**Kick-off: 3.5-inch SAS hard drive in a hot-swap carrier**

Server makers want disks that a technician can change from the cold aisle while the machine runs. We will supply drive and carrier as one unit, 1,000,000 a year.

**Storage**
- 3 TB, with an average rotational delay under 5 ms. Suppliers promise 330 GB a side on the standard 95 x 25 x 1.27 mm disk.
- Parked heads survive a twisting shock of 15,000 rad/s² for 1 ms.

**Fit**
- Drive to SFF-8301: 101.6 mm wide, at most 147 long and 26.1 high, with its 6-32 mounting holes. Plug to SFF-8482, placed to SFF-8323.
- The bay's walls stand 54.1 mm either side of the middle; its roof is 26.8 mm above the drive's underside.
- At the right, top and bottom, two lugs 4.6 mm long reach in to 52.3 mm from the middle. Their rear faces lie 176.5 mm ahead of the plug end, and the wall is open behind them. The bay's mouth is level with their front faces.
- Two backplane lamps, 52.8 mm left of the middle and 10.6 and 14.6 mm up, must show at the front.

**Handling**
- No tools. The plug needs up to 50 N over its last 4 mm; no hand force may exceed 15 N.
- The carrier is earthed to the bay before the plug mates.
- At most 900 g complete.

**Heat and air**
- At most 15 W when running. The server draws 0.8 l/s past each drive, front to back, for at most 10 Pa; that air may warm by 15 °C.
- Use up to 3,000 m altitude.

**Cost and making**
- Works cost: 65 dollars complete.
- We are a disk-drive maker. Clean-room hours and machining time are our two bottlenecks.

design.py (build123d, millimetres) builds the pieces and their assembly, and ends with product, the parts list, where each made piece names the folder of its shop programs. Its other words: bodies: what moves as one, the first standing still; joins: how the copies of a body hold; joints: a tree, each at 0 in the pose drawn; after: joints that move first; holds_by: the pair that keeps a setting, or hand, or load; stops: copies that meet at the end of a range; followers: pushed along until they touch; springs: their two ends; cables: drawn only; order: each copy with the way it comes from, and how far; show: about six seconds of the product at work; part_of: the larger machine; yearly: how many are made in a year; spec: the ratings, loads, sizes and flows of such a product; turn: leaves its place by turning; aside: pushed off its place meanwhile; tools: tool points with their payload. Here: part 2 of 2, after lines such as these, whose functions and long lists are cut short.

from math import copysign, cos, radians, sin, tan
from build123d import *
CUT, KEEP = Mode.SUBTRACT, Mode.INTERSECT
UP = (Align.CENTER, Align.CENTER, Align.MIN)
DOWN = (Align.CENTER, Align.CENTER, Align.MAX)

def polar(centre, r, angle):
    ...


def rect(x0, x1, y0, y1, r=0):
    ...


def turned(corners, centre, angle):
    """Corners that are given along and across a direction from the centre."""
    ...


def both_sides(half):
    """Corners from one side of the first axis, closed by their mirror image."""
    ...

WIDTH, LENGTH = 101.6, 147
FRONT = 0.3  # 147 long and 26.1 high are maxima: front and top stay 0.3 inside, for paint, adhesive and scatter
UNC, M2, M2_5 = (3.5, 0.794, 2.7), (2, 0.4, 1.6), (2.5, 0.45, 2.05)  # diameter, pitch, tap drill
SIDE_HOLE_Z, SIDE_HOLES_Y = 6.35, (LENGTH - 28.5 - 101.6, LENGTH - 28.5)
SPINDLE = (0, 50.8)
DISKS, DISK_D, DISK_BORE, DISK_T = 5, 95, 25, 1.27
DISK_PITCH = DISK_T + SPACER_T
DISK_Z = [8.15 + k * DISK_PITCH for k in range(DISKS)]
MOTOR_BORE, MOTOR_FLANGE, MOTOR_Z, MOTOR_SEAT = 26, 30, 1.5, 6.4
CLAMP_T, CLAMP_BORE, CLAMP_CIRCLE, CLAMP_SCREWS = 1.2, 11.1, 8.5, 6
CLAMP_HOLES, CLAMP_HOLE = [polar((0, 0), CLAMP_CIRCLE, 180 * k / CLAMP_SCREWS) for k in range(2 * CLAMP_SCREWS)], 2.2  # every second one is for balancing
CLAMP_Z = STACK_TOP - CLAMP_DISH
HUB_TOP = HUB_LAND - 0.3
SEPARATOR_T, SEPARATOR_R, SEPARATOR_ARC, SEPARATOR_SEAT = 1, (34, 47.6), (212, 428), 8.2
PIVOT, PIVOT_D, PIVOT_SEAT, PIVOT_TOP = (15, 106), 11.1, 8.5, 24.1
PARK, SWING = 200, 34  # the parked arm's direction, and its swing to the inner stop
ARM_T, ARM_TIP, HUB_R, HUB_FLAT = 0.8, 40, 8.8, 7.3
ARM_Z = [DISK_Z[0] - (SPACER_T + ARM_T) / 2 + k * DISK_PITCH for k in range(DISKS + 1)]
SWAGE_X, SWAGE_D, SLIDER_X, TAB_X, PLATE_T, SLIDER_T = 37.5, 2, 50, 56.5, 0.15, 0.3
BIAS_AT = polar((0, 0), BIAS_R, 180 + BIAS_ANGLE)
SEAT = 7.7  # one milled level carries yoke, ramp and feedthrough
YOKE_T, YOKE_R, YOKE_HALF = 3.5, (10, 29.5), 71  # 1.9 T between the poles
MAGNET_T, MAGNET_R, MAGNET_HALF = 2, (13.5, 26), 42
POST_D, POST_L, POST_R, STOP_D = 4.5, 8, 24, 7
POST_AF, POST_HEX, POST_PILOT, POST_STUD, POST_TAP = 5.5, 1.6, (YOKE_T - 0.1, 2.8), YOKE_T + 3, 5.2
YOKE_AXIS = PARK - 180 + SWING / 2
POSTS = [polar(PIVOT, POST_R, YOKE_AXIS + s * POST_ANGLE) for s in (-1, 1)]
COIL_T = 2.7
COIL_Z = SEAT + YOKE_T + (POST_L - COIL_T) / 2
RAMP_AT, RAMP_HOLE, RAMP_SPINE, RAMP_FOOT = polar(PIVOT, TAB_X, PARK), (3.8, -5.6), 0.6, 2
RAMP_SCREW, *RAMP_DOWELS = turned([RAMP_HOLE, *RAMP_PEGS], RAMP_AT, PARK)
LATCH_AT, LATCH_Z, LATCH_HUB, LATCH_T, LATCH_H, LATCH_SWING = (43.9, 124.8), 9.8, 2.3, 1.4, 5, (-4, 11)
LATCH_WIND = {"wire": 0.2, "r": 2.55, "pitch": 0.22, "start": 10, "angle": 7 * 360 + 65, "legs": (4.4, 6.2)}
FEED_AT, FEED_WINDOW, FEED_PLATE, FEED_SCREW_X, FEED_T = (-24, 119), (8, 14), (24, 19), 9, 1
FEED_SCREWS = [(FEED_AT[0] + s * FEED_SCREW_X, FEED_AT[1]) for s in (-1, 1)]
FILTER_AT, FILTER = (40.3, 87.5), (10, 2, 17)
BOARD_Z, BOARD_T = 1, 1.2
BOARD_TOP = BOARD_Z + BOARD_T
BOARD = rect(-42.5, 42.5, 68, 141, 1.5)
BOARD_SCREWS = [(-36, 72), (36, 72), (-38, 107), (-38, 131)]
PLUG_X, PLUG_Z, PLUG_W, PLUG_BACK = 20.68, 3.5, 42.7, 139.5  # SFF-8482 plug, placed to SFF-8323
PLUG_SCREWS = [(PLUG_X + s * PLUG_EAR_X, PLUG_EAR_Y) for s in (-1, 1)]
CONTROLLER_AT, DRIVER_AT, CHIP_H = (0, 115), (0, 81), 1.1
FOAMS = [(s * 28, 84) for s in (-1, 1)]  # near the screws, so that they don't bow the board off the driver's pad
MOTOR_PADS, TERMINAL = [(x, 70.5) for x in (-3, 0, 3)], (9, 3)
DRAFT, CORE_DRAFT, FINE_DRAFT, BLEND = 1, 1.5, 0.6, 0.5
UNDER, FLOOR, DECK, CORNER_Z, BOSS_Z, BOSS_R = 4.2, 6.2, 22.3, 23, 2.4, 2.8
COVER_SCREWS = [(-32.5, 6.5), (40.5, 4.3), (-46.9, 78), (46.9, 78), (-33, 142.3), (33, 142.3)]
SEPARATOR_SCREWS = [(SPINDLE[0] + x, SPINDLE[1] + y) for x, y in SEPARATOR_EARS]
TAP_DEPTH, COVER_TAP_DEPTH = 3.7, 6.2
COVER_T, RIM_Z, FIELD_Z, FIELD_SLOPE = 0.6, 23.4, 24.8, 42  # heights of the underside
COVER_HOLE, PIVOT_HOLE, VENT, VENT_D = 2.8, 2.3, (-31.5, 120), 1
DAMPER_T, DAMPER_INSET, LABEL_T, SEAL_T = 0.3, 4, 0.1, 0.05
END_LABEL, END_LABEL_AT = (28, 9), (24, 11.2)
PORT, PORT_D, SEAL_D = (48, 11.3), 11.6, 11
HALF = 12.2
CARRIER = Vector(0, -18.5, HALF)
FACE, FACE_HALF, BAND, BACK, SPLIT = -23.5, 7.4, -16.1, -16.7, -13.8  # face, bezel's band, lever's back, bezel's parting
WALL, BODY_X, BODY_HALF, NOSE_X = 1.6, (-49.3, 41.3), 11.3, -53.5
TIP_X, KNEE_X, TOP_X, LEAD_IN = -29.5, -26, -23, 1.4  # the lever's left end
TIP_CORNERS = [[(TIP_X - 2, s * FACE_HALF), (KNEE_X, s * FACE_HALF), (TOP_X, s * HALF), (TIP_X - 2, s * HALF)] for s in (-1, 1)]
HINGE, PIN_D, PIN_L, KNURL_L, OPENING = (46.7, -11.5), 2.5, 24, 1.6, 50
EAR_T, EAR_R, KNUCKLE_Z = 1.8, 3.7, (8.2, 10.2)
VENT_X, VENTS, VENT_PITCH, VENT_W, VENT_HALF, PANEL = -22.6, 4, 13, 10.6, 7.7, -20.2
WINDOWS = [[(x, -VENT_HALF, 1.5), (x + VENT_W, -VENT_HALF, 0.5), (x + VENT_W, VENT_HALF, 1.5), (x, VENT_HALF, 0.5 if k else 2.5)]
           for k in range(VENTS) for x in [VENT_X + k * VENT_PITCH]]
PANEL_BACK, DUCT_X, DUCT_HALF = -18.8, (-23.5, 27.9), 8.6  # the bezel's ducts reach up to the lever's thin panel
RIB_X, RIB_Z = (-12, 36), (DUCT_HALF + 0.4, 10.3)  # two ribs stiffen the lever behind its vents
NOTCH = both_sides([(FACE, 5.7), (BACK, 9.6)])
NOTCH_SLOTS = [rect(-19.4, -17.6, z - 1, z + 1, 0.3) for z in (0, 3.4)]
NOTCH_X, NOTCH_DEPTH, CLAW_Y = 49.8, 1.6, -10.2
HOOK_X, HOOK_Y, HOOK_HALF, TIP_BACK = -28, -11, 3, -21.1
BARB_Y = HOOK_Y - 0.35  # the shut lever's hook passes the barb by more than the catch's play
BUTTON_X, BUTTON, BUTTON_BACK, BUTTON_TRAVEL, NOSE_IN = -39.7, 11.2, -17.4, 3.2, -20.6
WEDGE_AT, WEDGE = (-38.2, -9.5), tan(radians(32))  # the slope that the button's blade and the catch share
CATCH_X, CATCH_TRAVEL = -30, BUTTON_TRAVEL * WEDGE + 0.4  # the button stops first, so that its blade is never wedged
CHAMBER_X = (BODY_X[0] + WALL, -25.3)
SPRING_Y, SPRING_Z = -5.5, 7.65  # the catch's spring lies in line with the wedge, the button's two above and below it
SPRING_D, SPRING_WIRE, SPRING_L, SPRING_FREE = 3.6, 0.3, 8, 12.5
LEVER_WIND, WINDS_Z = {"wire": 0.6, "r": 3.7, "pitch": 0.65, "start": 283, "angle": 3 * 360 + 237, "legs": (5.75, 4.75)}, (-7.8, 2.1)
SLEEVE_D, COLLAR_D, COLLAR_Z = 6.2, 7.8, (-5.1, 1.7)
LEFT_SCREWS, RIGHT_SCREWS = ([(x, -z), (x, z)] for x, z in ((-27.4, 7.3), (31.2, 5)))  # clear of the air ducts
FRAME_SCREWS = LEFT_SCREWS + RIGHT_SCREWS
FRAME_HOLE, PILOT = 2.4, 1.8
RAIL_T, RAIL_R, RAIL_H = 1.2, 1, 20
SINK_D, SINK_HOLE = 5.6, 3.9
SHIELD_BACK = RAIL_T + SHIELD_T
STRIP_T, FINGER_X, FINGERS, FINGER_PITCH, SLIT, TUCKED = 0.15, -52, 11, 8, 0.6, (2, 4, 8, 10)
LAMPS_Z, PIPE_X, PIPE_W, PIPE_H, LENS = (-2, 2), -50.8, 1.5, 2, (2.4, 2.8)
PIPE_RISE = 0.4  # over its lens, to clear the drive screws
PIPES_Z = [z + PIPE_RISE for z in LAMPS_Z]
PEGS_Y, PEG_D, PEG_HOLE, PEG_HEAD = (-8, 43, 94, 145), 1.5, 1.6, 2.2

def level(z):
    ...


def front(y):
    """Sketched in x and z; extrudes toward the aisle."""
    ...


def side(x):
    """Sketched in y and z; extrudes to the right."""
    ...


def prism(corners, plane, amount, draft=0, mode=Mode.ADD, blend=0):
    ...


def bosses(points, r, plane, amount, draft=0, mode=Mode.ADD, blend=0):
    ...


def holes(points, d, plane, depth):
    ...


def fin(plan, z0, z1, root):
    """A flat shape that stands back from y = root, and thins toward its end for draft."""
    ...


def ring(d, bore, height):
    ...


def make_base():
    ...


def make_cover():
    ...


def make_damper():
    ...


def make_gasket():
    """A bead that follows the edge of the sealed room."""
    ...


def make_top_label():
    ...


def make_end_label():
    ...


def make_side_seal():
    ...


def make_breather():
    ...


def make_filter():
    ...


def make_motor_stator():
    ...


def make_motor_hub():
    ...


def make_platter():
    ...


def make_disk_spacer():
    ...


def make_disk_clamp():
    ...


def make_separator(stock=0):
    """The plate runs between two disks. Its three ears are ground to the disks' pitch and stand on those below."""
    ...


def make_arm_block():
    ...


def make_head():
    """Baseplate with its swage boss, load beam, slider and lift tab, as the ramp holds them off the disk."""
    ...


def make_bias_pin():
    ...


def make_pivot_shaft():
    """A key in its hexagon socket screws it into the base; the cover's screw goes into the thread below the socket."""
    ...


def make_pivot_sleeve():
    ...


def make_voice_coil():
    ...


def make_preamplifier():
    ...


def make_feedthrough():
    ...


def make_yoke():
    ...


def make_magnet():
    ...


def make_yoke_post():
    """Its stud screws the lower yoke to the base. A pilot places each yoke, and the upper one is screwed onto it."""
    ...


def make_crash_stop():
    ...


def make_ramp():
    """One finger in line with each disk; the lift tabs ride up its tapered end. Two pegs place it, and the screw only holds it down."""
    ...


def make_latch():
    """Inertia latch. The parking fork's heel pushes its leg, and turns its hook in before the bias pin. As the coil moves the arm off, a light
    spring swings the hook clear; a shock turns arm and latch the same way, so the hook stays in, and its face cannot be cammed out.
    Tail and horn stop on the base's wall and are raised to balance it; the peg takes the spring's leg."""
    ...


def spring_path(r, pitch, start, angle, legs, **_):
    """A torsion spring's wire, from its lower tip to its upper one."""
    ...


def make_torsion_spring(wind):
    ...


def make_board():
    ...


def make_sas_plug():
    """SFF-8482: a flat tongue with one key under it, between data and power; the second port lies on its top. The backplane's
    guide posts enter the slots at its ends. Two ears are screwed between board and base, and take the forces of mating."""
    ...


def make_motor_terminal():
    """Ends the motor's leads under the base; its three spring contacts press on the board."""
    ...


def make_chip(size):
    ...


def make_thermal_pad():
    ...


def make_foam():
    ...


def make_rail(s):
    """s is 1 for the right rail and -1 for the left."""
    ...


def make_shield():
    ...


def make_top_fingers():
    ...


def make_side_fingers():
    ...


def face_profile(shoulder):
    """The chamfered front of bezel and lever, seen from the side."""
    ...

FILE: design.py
def make_bezel():
    (left, right), inner, gap = BODY_X, BODY_HALF - WALL, 0.4
    guide, (hx, hy), (low, high) = BUTTON / 2 + 0.15, HINGE, KNUCKLE_Z
    walls = [CHAMBER_X[1] + WALL / 2, *[VENT_X + (k + 1) * VENT_PITCH - (VENT_PITCH - VENT_W) / 2 for k in range(VENTS)], right - WALL / 2]
    rooms = [rect(x0 + WALL / 2, x1 - WALL / 2, -inner, inner, 0.8) for x0, x1 in zip(walls, walls[1:])]
    with BuildPart() as hollow:  # for catch, button and light pipes
        for x0, x1 in ((BUTTON_X - guide - 0.1, BUTTON_X + guide + 0.1), (NOSE_X + 1.25, left - 0.05)):
            prism(rect(x0, x1, -inner, inner), front(SPLIT), SPLIT - NOSE_IN, FINE_DRAFT)
        prism(both_sides([(NOSE_IN, 7), (NOSE_IN + 3, 10), (0, 10)]), side(-60), 120, mode=KEEP)
        prism(rect(*CHAMBER_X, -inner, inner, 0.8), front(SPLIT), SPLIT, -FINE_DRAFT)
        for s in (-1, 1):
            for x in (BUTTON_X - 3.6, BUTTON_X + 3.6, CATCH_X - 0.3):  # guide ribs
                prism(rect(x - 0.75, x + 0.75, s * guide, s * HALF), front(NOSE_IN), NOSE_IN, FINE_DRAFT, CUT)
        prism(rect(left, CHAMBER_X[0] + 1.5, -3.4, 3.4), front(SPLIT), SPLIT, FINE_DRAFT, CUT)  # the pressed catch's stop
        prism(both_sides([(0, 2.1), (SPRING_Y - 2, 1.9, 1.5)]), side(CHAMBER_X[0]), 2)  # the spring's seat in it
    with BuildPart() as bezel:
        # Nose, and the band behind the lever
        nose = both_sides([(NOSE_X, HALF, 0.6), (TOP_X - gap, HALF), (KNEE_X - gap, FACE_HALF + gap), (TIP_X - gap, FACE_HALF + gap)])
        prism(nose, front(SPLIT), SPLIT - FACE, FINE_DRAFT)
        prism(face_profile(-18.6), side(-60), 120, mode=KEEP)
        prism(rect(TIP_X - 1, right, -HALF, HALF, 0.4), front(SPLIT), SPLIT - BAND, FINE_DRAFT)
        prism(rect(TIP_X - 1, TOP_X - 1, -FACE_HALF - 1, FACE_HALF + 1), front(SPLIT), SPLIT - BACK)  # the shut lever's stop
        for s in (-1, 1):
            prism(rect(BUTTON_X - guide, BUTTON_X + guide, s * 7.1, s * HALF), front(FACE + 1.7), 2, mode=CUT)  # thumb notches
        # Body, with an air duct behind each vent
        prism(rect(left, right, -BODY_HALF, BODY_HALF, 0.8), front(SPLIT), SPLIT, FINE_DRAFT)
        for room in rooms:
            prism(room, front(SPLIT), SPLIT, -FINE_DRAFT, CUT)
        prism(rect(*DUCT_X, -DUCT_HALF, DUCT_HALF, 1), front(BAND), BAND - PANEL_BACK - 0.2, DRAFT)
        for window in WINDOWS:
            prism(window, front(SPLIT), SPLIT - PANEL, -FINE_DRAFT, CUT)
        for s in (-1, 1):  # slots for the lever's ribs
            prism(rect(RIB_X[0] - 1, RIB_X[1] + 2, s * DUCT_HALF, s * (RIB_Z[1] + 0.35)), front(BAND), BAND - SPLIT, 6, CUT)
        add(hollow.part, mode=CUT)
        # Windows for button, hook and lamps
        prism(rect(BUTTON_X - guide, BUTTON_X + guide, -guide, guide, 0.6), front(FACE), FACE - NOSE_IN, mode=CUT)
        prism(rect(TIP_X - gap + 0.1, CHAMBER_X[1] - 0.1, -HOOK_HALF - 0.9, HOOK_HALF + 0.9, 0.4), front(BACK), BACK - SPLIT, mode=CUT)
        with BuildSketch(front(FACE)):
            with Locations(*[(PIPE_X, z) for z in LAMPS_Z]):
                RectangleRounded(LENS[0] + 0.2, LENS[1] + 0.2, 0.3)
        extrude(amount=FACE - NOSE_IN, mode=CUT)
        # Screw bosses. The left ones are the stop that the catch rests on; the right ones are cored from both ends
        for s in (-1, 1):
            prism(rect(CATCH_X, CHAMBER_X[1] + 0.5, s * (HOOK_HALF + 1.2), s * (inner + 0.5)), front(SPLIT), SPLIT, FINE_DRAFT)
        for x, z in RIGHT_SCREWS:
            prism(rect(x - 3.4, x + 2.3, z - 2.3, z + 2.3, 0.8), front(SPLIT), SPLIT, FINE_DRAFT)
        for screws, depth in ((LEFT_SCREWS, 13), (RIGHT_SCREWS, 8.4)):
            bosses(screws, PILOT / 2, front(0), depth, FINE_DRAFT, CUT)
        bosses(RIGHT_SCREWS, 1.2, front(BAND), -6.3, DRAFT, CUT)
        # Knuckles, each with a stop for the open lever's ear
        stop = [polar(polar(HINGE, EAR_R, OPENING + 90), along, OPENING) for along in (2.8, 8)]
        for s in (-1, 1):
            prism(rect(right - 0.8, hx + 4.5, s * low, s * high), front(SPLIT), SPLIT, FINE_DRAFT)
            prism([(right - 0.8, SPLIT), (right - 0.8, hy - 4.5), (hx + 2, hy - 4.5, 3), (hx + 4.5, SPLIT)], level(s * low), s * (high - low))
            prism([(right - 0.8, 0), (right - 0.8, -7), *stop, (49, 0)], level(s * (high - 0.5)), s * 1.4)
            prism([(42.5, -5), (42.5, -7), *stop, (48.7, -2.7), (45.2, -2.7)], level(s * high), s * (HALF - high))
        holes([HINGE], PIN_D + 0.1, level(-HALF), 2 * HALF)
        prism(rect(27.5, 60, -HALF, HALF), front(0), STRIP_T, mode=CUT)  # room for the side fingers' root
    return bezel.part

def lever_casting():
    hx, hy = HINGE
    plan = [(TIP_X - 1, BACK), (TIP_X - 1, FACE), (KNEE_X, FACE, 2), (-21.5, PANEL, 3), (27.3, PANEL, 0.5), (29, FACE, 0.6),
            (47.3, FACE, 2), (51.5, -18.5, 0.6), (51.6, BACK)]
    ear = [(hx - EAR_R - 0.2, BACK), (hx - EAR_R, hy + EAR_R, 3.6), (55.2, hy + EAR_R, 0.5), (55.7, CLAW_Y, 0.3), (52, CLAW_Y - 0.4, 2.5),
           (50.2, -14.6, 3), (50.8, BACK)]
    with BuildPart() as lever:
        prism(both_sides([(TIP_X, FACE_HALF), (KNEE_X, FACE_HALF), (TOP_X, HALF), (53, HALF)]), front(BACK), BACK - FACE, DRAFT)
        prism(face_profile(-17.7), side(-60), 120, mode=KEEP)
        prism(plan, level(-HALF), 2 * HALF, mode=KEEP)
        for window in WINDOWS:
            prism(window, front(PANEL_BACK), PANEL_BACK - FACE, -CORE_DRAFT, CUT)
        (x0, x1), half = DUCT_X, RIB_Z[0]
        prism(both_sides([(x1 + 0.4, half, 1), (x0 - 0.5, half, 1), (x0 - 0.5, 5), (x0 - 2, 5)]), front(BACK), BACK - PANEL_BACK, 3, CUT)
        prism([(30.7, 4.7, 0.8), (30.7, -2.8, 0.5), (32.6, -4.7, 0.5), (45, -4.7, 0.8), (45, 4.7, 0.8)], front(FACE), -0.3, mode=CUT)  # label recess
        prism(NOTCH, side(NOTCH_X), 5, mode=CUT)  # passes the side fingers
        for slot in NOTCH_SLOTS:
            prism(slot, side(NOTCH_X), -NOTCH_DEPTH, 3, CUT)
        for s, corner in zip((-1, 1), TIP_CORNERS):  # ribs, and a lead-in that lifts the drooping tip into the bezel's nose
            prism(rect(*RIB_X, s * RIB_Z[0], s * RIB_Z[1]), front(BACK), BACK - SPLIT + 0.3, 3)
            prism(corner, front(BACK - LEAD_IN), -LEAD_IN, -30, CUT)
        # Hollows behind pad and tip; the springs' legs bear on the rib between them
        for x0, x1 in ((30.3, 40.6), (43.4, 47)):
            prism(rect(x0, x1, -7.2, 7.2, 1), front(BACK), 4.8, 3, CUT, BLEND)
        prism(rect(TIP_X - 2, -24.3, -5.9, 5.9, 1), front(BACK), BACK - TIP_BACK, 3, CUT)
        # Hook for the catch, with its lead-in
        fin([(HOOK_X, TIP_BACK), (HOOK_X, HOOK_Y), (TIP_X, HOOK_Y), (TIP_X, HOOK_Y + 0.5), (HOOK_X + 0.6, HOOK_Y + 2.6),
             (HOOK_X + 1.9, HOOK_Y + 2.6), (HOOK_X + 2.2, TIP_BACK)], -HOOK_HALF, HOOK_HALF, TIP_BACK)
        # Ears, each with the claw that goes behind the bay's edge
        for s in (-1, 1):
            fin(ear, s * HALF, s * (HALF - EAR_T), BACK)
    return lever.part


def make_lever():
    with BuildPart() as lever:
        add(lever_casting())
        with Locations(*[Plane((*HINGE, s * HALF), z_dir=(0, 0, s)) for s in (-1, 1)]):
            CounterSinkHole(PIN_D / 2, PIN_D / 2 + 0.3, HALF, 90)
    return lever.part


def on_wedge(y):
    return WEDGE_AT[0] + (y - WEDGE_AT[1]) * WEDGE, y

def make_button():
    x0, x1, half, face, back = BUTTON_X - BUTTON / 2, BUTTON_X + BUTTON / 2, BUTTON / 2, FACE - 0.8, front(BUTTON_BACK)
    with BuildPart() as button:
        prism(rect(x0, x1, -half, half, 0.8), back, BUTTON_BACK - face, FINE_DRAFT)
        chamfer(button.faces().sort_by(Axis.Y)[0].edges(), 0.6)
        bosses([(BUTTON_X, 0)], 2.7, front(face), 0.2, 30)  # the ring round the dimple
        bosses([(BUTTON_X, 0)], 2.1, front(face - 0.2), -0.5, 60, CUT)
        prism(rect(x0 + 1.3, x1 - 1.3, 1.3 - half, half - 1.3, 0.6), back, BUTTON_BACK - face - 1.8, DRAFT, CUT)
        # Two legs stop on the nose, run between the bezel's ribs and seat the springs; their pins stop on the rail's flange
        for s in (-1, 1):
            prism(rect(BUTTON_X - 2.75, BUTTON_X + 2.75, s * (half - 0.5), s * 7), back, BUTTON_BACK - NOSE_IN, FINE_DRAFT)
            for w, z0, z1 in ((2.75, half + 0.1, 7), (0.6, 6.5, SPRING_Z + SPRING_D / 2)):
                prism(rect(BUTTON_X - w, BUTTON_X + w, s * z0, s * z1), back, BUTTON_BACK + SPRING_L, FINE_DRAFT)
            bosses([(BUTTON_X, s * SPRING_Z)], SPRING_D / 2 - SPRING_WIRE - 0.1, back, BUTTON_BACK + BUTTON_TRAVEL, FINE_DRAFT)
        # The blade, whose slope moves the catch
        tip = on_wedge(WEDGE_AT[1] + 2.7)
        fin([(x0 + 1, face + 1.5), (x0 + 1, BUTTON_BACK), (WEDGE_AT[0] - 1.2, BUTTON_BACK), WEDGE_AT, tip, (tip[0] + 0.4, tip[1]),
             (tip[0] + 0.6, BUTTON_BACK), (x1 - 1, BUTTON_BACK), (x1 - 1, face + 1.5)], -0.9, 0.9, face + 1.5)
    return button.part


def make_catch():
    """Slides left against its spring, pushed by the button's slope or the lever's hook. Its long back takes either push without cocking."""
    seat, stop, foot, leg, back = CHAMBER_X[0] + SPRING_L, CHAMBER_X[0] + 1.4 + CATCH_TRAVEL, SPLIT + 0.15, CATCH_X - 3, -0.15
    plan = [(stop, back), (stop, -1.8), (seat, -1.8), (seat, -10), on_wedge(-10), on_wedge(-3.2), (leg, -3.2), (leg, foot), (CATCH_X, foot), (CATCH_X, back)]
    barb = [(CATCH_X - 0.3, foot), (HOOK_X - 0.15, BARB_Y - 0.4), (HOOK_X - 0.15, BARB_Y), (CATCH_X - 0.3, BARB_Y)]
    with BuildPart() as catch:
        for s in (-1, 1):
            prism(plan, Plane.XY, s * BUTTON / 2, FINE_DRAFT)
            prism(barb, Plane.XY, s * (HOOK_HALF + 0.6), FINE_DRAFT)
            prism([(seat + 1.4, -1.7, 0.4), (seat + 1.4, -7.6, 0.3), (seat + 5.1, -1.7, 0.4)], level(s * BUTTON / 2), s * (0.8 - BUTTON / 2), 1, CUT)
        bosses([(SPRING_Y, 0)], SPRING_D / 2 - SPRING_WIRE - 0.1, side(seat + 0.1), -2.1)
    return catch.part


def make_catch_spring():
    return ring(SPRING_D, SPRING_D - 2 * SPRING_WIRE, SPRING_L)


def make_spring_sleeve():
    end = KNUCKLE_Z[0] - 0.1
    with BuildPart() as sleeve:
        for s in (-1, 1):
            bosses([(0, 0)], SLEEVE_D / 2, Plane.XY, s * end, FINE_DRAFT)
            bosses([(0, 0)], COLLAR_D / 2, Plane.XY, COLLAR_Z[s > 0], FINE_DRAFT)
        Hole(PIN_D / 2 + 0.1)
    return sleeve.part


def make_light_pipe(staked=True):
    """Runs outside the left rail from the backplane's lamp, and steps in to its window. Its pegs are heat-staked flush inside the rail."""
    x1 = -WIDTH / 2 - RAIL_T
    x0, end, (w, h) = x1 - PIPE_W, 149 - CARRIER.Y, LENS
    with BuildPart() as pipe:
        prism([(x0, end), (x0, -1, 12), (PIPE_X - 1, -12, 10), (PIPE_X - 1, FACE + 1), (PIPE_X + 1, FACE + 1),
               (PIPE_X + 1, -13, 10), (x1, -2, 10), (x1, end)], level(-PIPE_H / 2), PIPE_H)
        prism(rect(PIPE_X - w / 2, PIPE_X + w / 2, -h / 2 - PIPE_RISE, h / 2 - PIPE_RISE, 0.3), front(FACE + 0.1), -2.5)
        pegs = [(y - CARRIER.Y, 0) for y in PEGS_Y]
        bosses(pegs, PEG_D / 2, side(x1), RAIL_T if staked else RAIL_T + 0.2)
        if staked:
            bosses(pegs, PEG_HEAD / 2, side(-WIDTH / 2), (PEG_D - PEG_HEAD) / 2, 45)
    return pipe.part


# ---------------------------------------------------------------- Fasteners

def make_screw(d, length, head, height, dome=0.2):
    """Pan or wafer head with a six-lobe socket."""
    with BuildPart() as screw:
        Cylinder(head / 2, height, align=UP)
        fillet(screw.edges().sort_by(Axis.Z)[-1], dome)
        Cylinder(d / 2, length, align=DOWN)
        prism([(*polar((0, 0), d * (0.34 if k % 2 else 0.56), 30 * k), 0.05 * d) for k in range(12)], level(height), -0.6 * height, mode=CUT)
    return screw.part


def make_latch_screw():
    with BuildPart() as screw:
        add(make_screw(2, LATCH_H + 3.2, 4, 0.9))
        Cylinder(1.25, LATCH_H + 0.2, align=DOWN)
    return screw.part


def make_drive_screw():
    with BuildPart() as screw:
        Cone(SINK_HOLE / 2, SINK_D / 2, (SINK_D - SINK_HOLE) / 2, align=DOWN)
        Cylinder(UNC[0] / 2, 4.76, align=DOWN)
        for plane in (front(0.3), side(-0.3)):  # cross recess
            prism([(-1.7, 0), (-0.5, -1.6), (0.5, -1.6), (1.7, 0)], plane, 0.6, mode=CUT)
    return screw.part


def make_hinge_pin():
    """Its knurled end bites into the lever's upper ear."""
    with BuildPart() as pin:
        Cylinder(PIN_D / 2 - 0.02, PIN_L, align=UP)
        bosses([(0, 0)], PIN_D / 2 + 0.05, level(PIN_L), -KNURL_L)
        chamfer([pin.edges().sort_by(Axis.Z)[end] for end in (0, -1)], 0.25)
    return pin.part


if __name__ == "__main__":
    def at(point, z, turn=0):
        return Pos(*point, z) * Rot(0, 0, turn)

    carrier, arm, flip = Pos(CARRIER), at(PIVOT, 0, PARK), Rot(180, 0, 0)
    platter, spacer, separator, head = make_platter(), make_disk_spacer(), make_separator(), make_head()
    yoke, magnet, post, stop, pad = make_yoke(), make_magnet(), make_yoke_post(), make_crash_stop(), make_thermal_pad()
    pipe, lever_spring, drive_screw = make_light_pipe(), make_torsion_spring(LEVER_WIND), make_drive_screw()
    wafer, cover_screw, wide_screw = {n: make_screw(2, n, 4, 0.7) for n in (4, 5, 6)}, make_screw(2.5, 6, 5, 2.1, 0.6), make_screw(2, 5, 6, 0.9)
    separator_screw, frame_screw = make_screw(2, 16, 4, 1.6, 0.8), make_screw(2.2, 9.5, 4.2, 1.8, 0.7)
    foam, spring = make_foam(), make_catch_spring()
    upper_yoke_z, top_z = SEAT + YOKE_T + POST_L, FIELD_Z + COVER_T
    wall = Pos(0, 0, FLOOR) * Rot(90 - DRAFT, 0, 0)  # on the base's drafted front wall
    assembly = Compound(children=[
        Pos() * make_base(),  # Base-1
        Pos(0, 0, RIM_Z) * make_gasket(),  # Gasket-1
        Pos() * make_cover(),  # Cover-1
        Pos(0, 0, top_z) * make_damper(),  # Damper-1
        Pos(0, 0, top_z + DAMPER_T) * make_top_label(),  # Top label-1
        Pos(0, FRONT) * wall * Pos(END_LABEL_AT[0], END_LABEL_AT[1] - FLOOR) * make_end_label(),  # End label-1
        at((WIDTH / 2, PORT[0]), 0, 90) * wall * Pos(0, PORT[1] - FLOOR) * make_side_seal(),  # Side seal-1
        *[at(p, DECK + COVER_T) * cover_screw for p in COVER_SCREWS],  # Cover screw
        at(VENT, FIELD_Z) * make_breather(),  # Breather filter-1
        at(FILTER_AT, FLOOR) * make_filter(),  # Recirculation filter-1
        at(SPINDLE, 0) * make_motor_stator(),  # Motor stator-1
        at(SPINDLE, 0) * make_motor_hub(),  # Motor hub-1
        *[at(SPINDLE, z) * platter for z in DISK_Z],  # Platter
        *[at(SPINDLE, z + DISK_T) * spacer for z in DISK_Z[:-1]],  # Disk spacer
        at(SPINDLE, CLAMP_Z) * make_disk_clamp(),  # Disk clamp-1
        *[at(SPINDLE, CLAMP_Z) * at(p, CLAMP_T) * wafer[5] for p in CLAMP_HOLES[::2]],  # Clamp screw
        *[at(SPINDLE, SEPARATOR_SEAT + k * DISK_PITCH) * separator for k in range(DISKS - 1)],  # Air separator
        *[at(p, SEPARATOR_SEAT + (DISKS - 1) * DISK_PITCH) * separator_screw for p in SEPARATOR_SCREWS],  # Separator screw
        at(PIVOT, 0) * make_pivot_shaft(),  # Pivot shaft-1
        at(PIVOT, 0) * make_pivot_sleeve(),  # Pivot sleeve-1
        at(PIVOT, PIVOT_TOP + COVER_T) * wafer[5],  # Pivot screw-1
        arm * Pos(0, 0, ARM_Z[0]) * make_arm_block(),  # Arm block-1
        arm * Pos(0, 0, COIL_Z) * make_voice_coil(),  # Voice coil-1
        arm * at(BIAS_AT, COIL_Z + COIL_T) * make_bias_pin(),  # Bias pin-1
        arm * Pos(0, -HUB_FLAT, COIL_Z + COIL_T / 2) * make_preamplifier(),  # Preamplifier-1
        *[arm * Pos(SWAGE_X, 0, z + ARM_T) * head for z in ARM_Z[:-1]],  # Head
        *[arm * Pos(SWAGE_X, 0, z) * flip * head for z in ARM_Z[1:]],  # Head
        *[at(PIVOT, z, YOKE_AXIS) * yoke for z in (SEAT, upper_yoke_z)],  # Yoke
        *[at(PIVOT, z, YOKE_AXIS) * magnet for z in (SEAT + YOKE_T, upper_yoke_z - MAGNET_T)],  # Magnet
        *[at(p, SEAT + YOKE_T) * post for p in POSTS],  # Yoke post
        *[at(p, SEAT + YOKE_T + POST_HEX) * stop for p in POSTS],  # Crash stop
        *[at(p, upper_yoke_z + YOKE_T) * wide_screw for p in POSTS],  # Yoke screw
        at(RAMP_AT, SEAT, PARK) * make_ramp(),  # Ramp-1
        at(RAMP_SCREW, SEAT + RAMP_FOOT) * wide_screw,  # Ramp screw-1
        at(LATCH_AT, LATCH_Z + 0.05) * make_latch(),  # Latch-1
        at(LATCH_AT, LATCH_Z + 0.45) * make_torsion_spring(LATCH_WIND),  # Latch spring-1
        at(LATCH_AT, LATCH_Z + LATCH_H + 0.2) * make_latch_screw(),  # Latch screw-1
        at(FEED_AT, SEAT) * make_feedthrough(),  # Feedthrough-1
        *[at(p, SEAT + FEED_T) * wafer[4] for p in FEED_SCREWS],  # Feedthrough screw
        Pos(0, 0, BOARD_Z) * make_board(),  # Board-1
        Pos(PLUG_X, LENGTH, PLUG_Z) * make_sas_plug(),  # SAS plug-1
        at(CONTROLLER_AT, BOARD_TOP) * make_chip(20),  # Controller-1
        at(DRIVER_AT, BOARD_TOP) * make_chip(10),  # Motor driver-1
        *[at(p, BOARD_TOP + CHIP_H) * pad for p in (CONTROLLER_AT, DRIVER_AT)],  # Thermal pad
        *[at(p, BOARD_TOP) * foam for p in FOAMS],  # Foam
        at(MOTOR_PADS[1], BOARD_TOP) * make_motor_terminal(),  # Motor terminal-1
        *[at(p, BOARD_Z) * flip * wafer[4] for p in BOARD_SCREWS],  # Board screw
        *[at(p, BOARD_Z) * flip * wafer[6] for p in PLUG_SCREWS],  # Plug screw
        carrier * make_bezel(),  # Bezel-1
        carrier * make_lever(),  # Lever-1
        carrier * at(HINGE, -PIN_L / 2) * make_hinge_pin(),  # Hinge pin-1
        carrier * at(HINGE, 0) * make_spring_sleeve(),  # Spring sleeve-1
        *[carrier * at(HINGE, z) * lever_spring for z in WINDS_Z],  # Lever spring
        carrier * make_button(),  # Button-1
        carrier * make_catch(),  # Catch-1
        carrier * Pos(CHAMBER_X[0], SPRING_Y) * Rot(0, 90, 0) * spring,  # Catch spring-1
        *[carrier * Pos(BUTTON_X, 0, s * SPRING_Z) * Rot(90, 0, 0) * spring for s in (-1, 1)],  # Button spring
        carrier * make_rail(1),  # Right rail-1
        carrier * make_rail(-1),  # Left rail-1
        carrier * make_shield(),  # Shield-1
        carrier * make_top_fingers(),  # Top fingers-1
        carrier * make_side_fingers(),  # Side fingers-1
        *[carrier * Pos(0, 0, z) * pipe for z in PIPES_Z],  # Light pipe

        *[carrier * Pos(x, SHIELD_BACK + STRIP_T * (z > 0), z) * Rot(-90, 0, 0) * frame_screw for x, z in FRAME_SCREWS],  # Frame screw
        *[Pos(s * (WIDTH / 2 + RAIL_T), y, SIDE_HOLE_Z) * Rot(0, s * 90, 0) * drive_screw for s in (1, -1) for y in SIDE_HOLES_Y],  # Drive screw
    ])


def made(folder, material, finish, **more):
    return {"folder": folder, "material": material, "finish": finish, **more}


def bought(name, material, finish, grams, **more):
    return {"bought": name, "material": material, "finish": finish, "grams": grams, **more}


def thread(d, pitch, start, end, male=True):
    return {"male": male, "d": d, "pitch": pitch, "from": start, "to": end}


def screw(name, d, pitch, length, start=0):
    return {"bought": name, "material": "stainless steel 304", "finish": "stainless steel", "threads": [thread(d, pitch, [0, 0, -start], [0, 0, -length])]}


def copies(name, count):
    return [f"{name}-{k + 1}" for k in range(count)]


def place(x, y, z):
    """A point of the carrier, in the product's frame."""
    return list(CARRIER + Vector(x, y, z))


def put(names, way=(0, 0, 1), travel=30):
    return {"put": [names] if isinstance(names, str) else names, "from": list(way), "travel": travel}


BELOW, BEHIND, AHEAD = (0, 0, -1), (0, 1, 0), (0, -1, 0)
MOTOR = "spindle motor, three-phase brushless with fluid bearing, 12 V 6 W 7200 rpm"
CARTRIDGE = "flanged pivot cartridge 11.1 x 16, two preloaded ball bearings"
WAFER = {n: screw(f"six-lobe wafer head screw M2 x {n}", 2, 0.4, n) for n in (4, 5, 6)}
WIDE = screw("six-lobe wafer head screw M2 x 5, head 6", 2, 0.4, 5)
FLEX = "#b8701c plastic"
HEADS = copies("Head", 2 * DISKS)
SPRING_TIPS = [spring_path(**LEVER_WIND) @ end + Vector(*HINGE, 0) for end in (0, 1)]
LATCH_TIPS = [list(spring_path(**LATCH_WIND) @ end + Vector(*LATCH_AT, LATCH_Z + 0.45)) for end in (0, 1)]
ALONG_ARM = polar((0, 0), 1, PARK)


def on_arm(x, y, z):
    return [*turned([(x, y)], PIVOT, PARK)[0], z]


product = {
    "name": "3.5-inch SAS hard drive in a hot-swap carrier",
    "yearly": 1000000,
    "part_of": "server",
    "pieces": {
        "Base": made("base", "aluminium A380", "black paint",  # seats, threads and corner pads stay bright
                     threads=[thread(*M2_5[:2], [*p, SEAT], [*p, SEAT - TAP_DEPTH], False) for p in POSTS]),
        "Gasket": made("gasket", "rubber EPDM", "black rubber"),
        "Cover": made("cover", "stainless steel 304", "stainless steel"),
        "Damper": made("damper", "stainless steel 430", "stainless steel"),
        "Top label": made("top_label", "PET", "white plastic"),  # also seals the pivot screw's hole
        "End label": made("end_label", "PET", "white plastic"),
        "Side seal": made("side_seal", "PET", "#d0d2d4 plastic"),
        "Cover screw": screw("six-lobe pan head screw M2.5 x 6", 2.5, 0.45, 6),
        "Breather filter": bought("self-adhesive breather filter 12 x 3", "felt", "white felt", 0.3),
        "Recirculation filter": bought("recirculation filter pad 10 x 17 x 2", "felt", "white felt", 0.1),
        "Motor stator": bought(MOTOR, "steel", "steel", 30),
        "Motor hub": bought(MOTOR, "aluminium", "aluminium", 30, threads=[
            thread(2, 0.4, [*p, HUB_TOP], [*p, HUB_TOP - 4.5], False) for p in CLAMP_HOLES[::2]]),
        "Platter": bought("magnetic disk 95 x 25 x 1.27", "aluminium", "chrome", 23),
        "Disk spacer": made("disk_spacer", "aluminium 6061-T6", "aluminium"),
        "Disk clamp": made("disk_clamp", "stainless spring steel 301", "stainless steel"),
        "Clamp screw": screw("six-lobe wafer head screw M2 x 5 with locking patch", 2, 0.4, 5),
        "Air separator": made("separator", "aluminium A380", "black paint"),
        "Separator screw": screw("six-lobe pan head screw M2 x 16", 2, 0.4, 16),
        "Pivot shaft": bought(CARTRIDGE, "stainless steel", "stainless steel", 3, threads=[
            thread(2.5, 0.45, [0, 0, SEAT], [0, 0, SEAT - 3]), thread(2, 0.4, [0, 0, PIVOT_TOP - 1.5], [0, 0, PIVOT_TOP - 5.5], False)]),
        "Pivot sleeve": bought(CARTRIDGE, "stainless steel", "stainless steel", 6),
        "Pivot screw": WAFER[5],
        "Arm block": made("arm_block", "aluminium A380", "nickel"),
        "Voice coil": bought("self-bonded voice coil 8 ohm, 12 V 2 W", "copper", "copper", 2.5),

        "Bias pin": bought("dowel pin 1 x 4, magnetic stainless steel", "stainless steel 420", "stainless steel", 0.02),
        "Preamplifier": bought("head preamplifier on flex circuit, 5 V 0.6 W", "polyimide", FLEX, 0.4),
        "Head": bought("head gimbal assembly, 25 mN", "stainless steel", "stainless steel", 0.06, flexible=True),
        "Yoke": made("yoke", "steel DC01", "nickel"),
        "Magnet": bought("neodymium sector magnet, two poles, nickel-plated", "neodymium", "nickel", 5.6),
        "Yoke post": made("yoke_post", "cold-heading steel C10C", "nickel", threads=[
            thread(*M2_5[:2], [0, 0, -YOKE_T + 0.2], [0, 0, -POST_STUD]),
            thread(*M2[:2], [0, 0, POST_L + POST_PILOT[1]], [0, 0, POST_L + POST_PILOT[1] - POST_TAP], False)]),
        "Crash stop": made("crash_stop", "rubber FKM", "black rubber"),
        "Yoke screw": WIDE,
        "Ramp": made("ramp", "acetal (POM)", "white plastic"),
        "Ramp screw": WIDE,
        "Latch": made("latch", "acetal (POM)", "white plastic"),
        "Latch spring": made("latch_spring", "stainless spring steel 301", "stainless steel", flexible=True),
        "Latch screw": screw("six-lobe shoulder screw 2.5 x 5.2, M2", 2, 0.4, LATCH_H + 3.2, LATCH_H + 0.2),
        "Feedthrough": bought("sealed feedthrough connector with gasket and spring contacts", "PBT", FLEX, 3),
        "Feedthrough screw": WAFER[4],
        "Board": made("board", "FR4", "green"),
        "SAS plug": bought("SAS plug SFF-8482, 29 contacts, with screw ears", "LCP V0", "black plastic", 2),
        "Controller": bought("drive controller chip TQFP-144, 1.2 V 2.5 W", "epoxy", "black plastic", 1.3),
        "Motor driver": bought("spindle and coil driver chip TQFP-64, 12 V 2 W", "epoxy", "black plastic", 0.4),
        "Thermal pad": made("thermal_pad", "rubber", "grey rubber"),  # filled acrylic rubber: a drive takes no silicone
        "Foam": made("foam", "foam", "black foam"),  # open-cell polyurethane, 10 kPa as squeezed
        "Motor terminal": bought("self-adhesive spring contact block, 3 poles, 2 A", "LCP V0", "black plastic", 0.1),
        "Board screw": WAFER[4],
        "Plug screw": WAFER[6],
        "Bezel": made("bezel", "PC-ABS V0", "#26282a plastic"),
        "Lever": made("lever", "zinc", "#8c827c paint"),
        "Hinge pin": made("hinge_pin", "cold-heading steel C10C", "nickel"),
        "Spring sleeve": made("spring_sleeve", "acetal (POM)", "black plastic"),
        "Lever spring": made("lever_spring", "stainless spring steel 301", "stainless steel", flexible=True),
        "Button": made("button", "PC-ABS V0", "#3a3d3c plastic"),
        "Catch": made("catch", "acetal (POM)", "black plastic"),
        "Catch spring": made("catch_spring", "spring steel", "steel"),
        "Button spring": made("catch_spring", "spring steel", "steel"),
        "Right rail": made("right_rail", "galvanised steel DX51D", "zinc steel"),
        "Left rail": made("left_rail", "galvanised steel DX51D", "zinc steel"),
        "Shield": made("shield", "galvanised steel DX51D", "zinc steel"),
        "Top fingers": made("top_fingers", "stainless spring steel 301", "stainless steel", flexible=True),
        "Side fingers": made("side_fingers", "stainless spring steel 301", "stainless steel", flexible=True),
        "Light pipe": made("light_pipe", "PC", "clear", set=True),
        "Frame screw": screw("six-lobe thread-forming screw 2.2 x 9.5", 2.2, -0.98, 9.5),
        "Drive screw": screw("small flat head screw 6-32 UNC x 3/16 with locking patch", *UNC[:2], 4.76, 0.85),
    },
    "bodies": {
        "frame": ["Base-1"],
        "disks": ["Motor hub-1", "Disk clamp-1", *copies("Platter", DISKS), *copies("Disk spacer", DISKS - 1), *copies("Clamp screw", CLAMP_SCREWS)],
        "arm": ["Arm block-1", "Pivot sleeve-1", "Voice coil-1", "Bias pin-1", "Preamplifier-1", *HEADS],
        "latch": ["Latch-1"],
        "lever": ["Lever-1", "Hinge pin-1"],
        "button": ["Button-1"],
        "catch": ["Catch-1"],
    },
    "joins": [
        ["Gasket-1", "Cover-1", "glue"],
        ["Motor stator-1", "Base-1", "glue"], ["Damper-1", "Cover-1", "glue"], ["Breather filter-1", "Cover-1", "glue"],
        ["Top label-1", "Damper-1", "glue"], ["End label-1", "Base-1", "glue"], ["Side seal-1", "Base-1", "glue"],
        ["Pivot sleeve-1", "Arm block-1", "glue"], ["Voice coil-1", "Arm block-1", "glue"], ["Preamplifier-1", "Arm block-1", "glue"],
        ["Bias pin-1", "Arm block-1", "glue"], ["Motor terminal-1", "Base-1", "glue"],
        *[[head, "Arm block-1", "crimp"] for head in HEADS],  # a ball swages each boss out into its arm
        ["Magnet-1", "Yoke-1", "glue"], ["Magnet-2", "Yoke-2", "glue"],
        *[[part, "Board-1", "solder"] for part in ("SAS plug-1", "Controller-1", "Motor driver-1")],
        *[[foam, "Board-1", "glue"] for foam in copies("Foam", 2)],  # self-adhesive, as are the pads
        ["Thermal pad-1", "Controller-1", "glue"], ["Thermal pad-2", "Motor driver-1", "glue"],
        ["Hinge pin-1", "Lever-1", "press"], *[[pipe, "Left rail-1", "stake"] for pipe in copies("Light pipe", 2)],
    ],
    "joints": [
        {"name": "spindle", "type": "hinge", "on": "frame", "moves": "disks", "at": [*SPINDLE, DISK_Z[0]], "axis": [0, 0, 1]},
        {"name": "seek", "type": "hinge", "on": "frame", "moves": "arm", "at": [*PIVOT, COIL_Z], "axis": [0, 0, 1], "range": [0, SWING],
         "holds_by": ["Latch-1", "Bias pin-1"]},  # against shock; at rest the magnets hold it parked, and over the disks the servo
        {"name": "pawl", "type": "hinge", "on": "frame", "moves": "latch", "at": [*LATCH_AT, LATCH_Z], "axis": [0, 0, -1], "range": list(LATCH_SWING)},
        {"name": "button", "type": "slide", "on": "frame", "moves": "button", "at": place(BUTTON_X, FACE, 0), "axis": [0, 1, 0], "range": [0, BUTTON_TRAVEL]},
        {"name": "catch", "type": "slide", "on": "frame", "moves": "catch", "at": place(HOOK_X, HOOK_Y, 0), "axis": [-1, 0, 0], "range": [0, CATCH_TRAVEL]},
        {"name": "lever", "type": "hinge", "on": "frame", "moves": "lever", "at": place(*HINGE, 0), "axis": [0, 0, 1], "range": [0, OPENING],
         "after": {"button": BUTTON_TRAVEL}, "holds_by": ["Catch-1", "Lever-1"]},
    ],
    "stops": [
        {"joint": "seek", "at": 0, "between": ["Arm block-1", "Crash stop-1"]}, {"joint": "seek", "at": SWING, "between": ["Arm block-1", "Crash stop-2"]},
        *[{"joint": "pawl", "at": end, "between": ["Latch-1", "Base-1"]} for end in LATCH_SWING],
        *[{"joint": "catch", "at": end, "between": ["Catch-1", "Bezel-1"]} for end in (0, CATCH_TRAVEL)],
        {"joint": "button", "at": 0, "between": ["Button-1", "Bezel-1"]}, {"joint": "button", "at": BUTTON_TRAVEL, "between": ["Button-1", "Left rail-1"]},
        {"joint": "lever", "at": 0, "between": ["Lever-1", "Bezel-1"]}, {"joint": "lever", "at": OPENING, "between": ["Lever-1", "Bezel-1"]},
    ],
    "followers": [{"joint": "catch", "between": ["Catch-1", "Button-1", "Lever-1"], "toward": -1},
                  {"joint": "pawl", "between": ["Latch-1", "Arm block-1"], "toward": 1}],
    "springs": [
        {"copy": "Latch spring-1", "from": ["frame", LATCH_TIPS[0]], "to": ["latch", LATCH_TIPS[1]]},
        {"copy": "Catch spring-1", "from": ["frame", place(CHAMBER_X[0], SPRING_Y, 0)], "to": ["catch", place(CHAMBER_X[0] + SPRING_L, SPRING_Y, 0)]},
        *[{"copy": name, "from": ["frame", place(BUTTON_X, 0, s * SPRING_Z)], "to": ["button", place(BUTTON_X, -SPRING_L, s * SPRING_Z)]}
          for name, s in zip(copies("Button spring", 2), (-1, 1))],
        *[{"copy": name, "from": ["lever", place(*SPRING_TIPS[0] + (0, 0, z))], "to": ["frame", place(*SPRING_TIPS[1] + (0, 0, z))]}
          for name, z in zip(copies("Lever spring", 2), WINDS_Z)],
    ],
    "cables": [
        *[{"d": 0.4, "finish": FLEX, "through": [["frame", [x, SPINDLE[1] + 11.5, MOTOR_Z], [0, 1, -0.6]], ["frame", [x, SPINDLE[1] + 15.8, MOTOR_Z - 0.3], [0, 1, 0.3]],
                                                 ["frame", [x, BOARD[0][1] - 0.6, BOARD_TOP + 0.2], [0, 0.3, 1]],
                                                 ["frame", [x, y - TERMINAL[1] / 2, BOARD_TOP + 1], [0, 1, 0]]]} for x, y in MOTOR_PADS],
        *[{"d": 0.3, "finish": "copper", "through": [["arm", on_arm(-11.2 - k, -2, COIL_Z + COIL_T), [0, 0, 1]],
                                                     ["arm", on_arm(-4.5, -HUB_FLAT - 0.2, COIL_Z + 4 + k), [*ALONG_ARM, 0]]]} for k in range(2)],
        *[{"d": 0.8, "finish": FLEX, "through": [["arm", on_arm(4.5, -HUB_FLAT - 0.3, z), [-1, 0.2, 0]], ["frame", [-5, 129, z], [-0.7, 1, 0]],
                                                 ["frame", [FEED_AT[0] + 5, FEED_AT[1] + 8, z], [-1, -0.5, 0]]]} for z in range(13, 17)],
    ],
    "order": [
        put("Base-1"), put(["Motor stator-1", "Motor hub-1"]), put("Feedthrough-1"), put(copies("Feedthrough screw", 2)),
        put("Yoke-1"), put("Yoke post-2"), put("Magnet-1"),
        *[put(f"{name}-{k}") for k in range(1, DISKS) for name in ("Platter", "Disk spacer", "Air separator")],
        put(f"Platter-{DISKS}"), put("Disk clamp-1"), put(copies("Clamp screw", CLAMP_SCREWS)), put(copies("Separator screw", 3)),
        put("Ramp-1"), put("Ramp screw-1"),
        {"group": "head stack", "steps": [
            put("Arm block-1"), put(["Voice coil-1", "Bias pin-1"]), put("Preamplifier-1", (*polar((0, 0), 1, PARK - 90), 0), 10),
            *[{"put": HEADS[half], "path": [[0, 0, lift], [10 * ALONG_ARM[0], 10 * ALONG_ARM[1], 0]]} for half, lift in ((slice(DISKS), 0.5), (slice(DISKS, None), -0.5))],
            put(["Pivot shaft-1", "Pivot sleeve-1"])]},
        {**put("@head stack"), "turn": {"at": [*PIVOT, 0], "axis": [0, 0, 1], "angle": -15}},
        {"group": "latch", "steps": [put("Latch-1"), put("Latch spring-1", BELOW)]}, put("@latch"), put("Latch screw-1"),
        put("Yoke post-1"), put(copies("Crash stop", 2)),
        {"group": "upper magnet", "steps": [put("Yoke-2"), put("Magnet-2", BELOW)]}, put("@upper magnet"), put(copies("Yoke screw", 2)),
        put("Recirculation filter-1"),
        {"group": "lid", "steps": [put("Cover-1"), put("Damper-1"), put(["Breather filter-1", "Gasket-1"], BELOW)]}, put("@lid"),
        put([*copies("Cover screw", 6), "Pivot screw-1"]),
        {"group": "electronics", "steps": [put("Board-1"), put(["SAS plug-1", "Controller-1", "Motor driver-1"]), put([*copies("Thermal pad", 2), *copies("Foam", 2)])]},
        put("Motor terminal-1", BELOW), put("@electronics", BELOW), put([*copies("Board screw", 4), *copies("Plug screw", 2)], BELOW),
        put("Top label-1"), put("End label-1", AHEAD), put("Side seal-1", (1, 0, 0)),
        {"group": "carrier", "steps": [
            put("Bezel-1"), put("Button-1", BEHIND),
            {"group": "catch", "steps": [put("Catch-1"), put("Catch spring-1", (-1, 0, 0))]}, put("@catch", BEHIND),
            put(copies("Button spring", 2), BEHIND),
            put("Side fingers-1", BEHIND), put("Right rail-1", BEHIND),
            {"group": "left side", "steps": [put("Left rail-1"), put(copies("Light pipe", 2), (-1, 0, 0))]}, put("@left side", BEHIND),
            put("Shield-1", BEHIND, 180), put("Top fingers-1"), put(copies("Frame screw", 4), BEHIND),
            {"group": "springs", "steps": [put("Spring sleeve-1"), put("Lever spring-1", BELOW), put("Lever spring-2")]}, put("@springs", AHEAD),
            {**put("Lever-1", AHEAD), "aside": {"Catch-1": [-2, 0, 0]}}, put("Hinge pin-1")]},
        put("@carrier", BELOW),
        put(["Drive screw-1", "Drive screw-2"], (1, 0, 0)), put(["Drive screw-3", "Drive screw-4"], (-1, 0, 0)),
    ],
    "show": [
        {"move": {"button": BUTTON_TRAVEL}, "seconds": 0.6}, {"move": {"lever": OPENING}, "seconds": 1.2},
        {"move": {"button": 0}, "seconds": 0.4}, {"move": {"lever": 0}, "seconds": 1.2},
        {"move": {"spindle": 720, "seek": SWING}, "seconds": 1.3, "steady": True}, {"move": {"spindle": 1440, "seek": 0}, "seconds": 1.3, "steady": True},
    ],
    "spec": {
        "mates": [["Base-1", "drive 3.5"]],
        "swap": {"pull": [0, -1, 0], "grip": "Lever-1", "release": "button", "tools": False},
        "air": {"in": [0, -1, 0], "watts": 13, "rise": 15},
        "work": [{"drive": "button", "by": "finger", "out": "catch", "travel": round(BUTTON_TRAVEL * WEDGE, 1)}],
        "volts": 12, "watts": 13, "grams": 770,  # the plug also brings 5 V for the electronics
    },
}
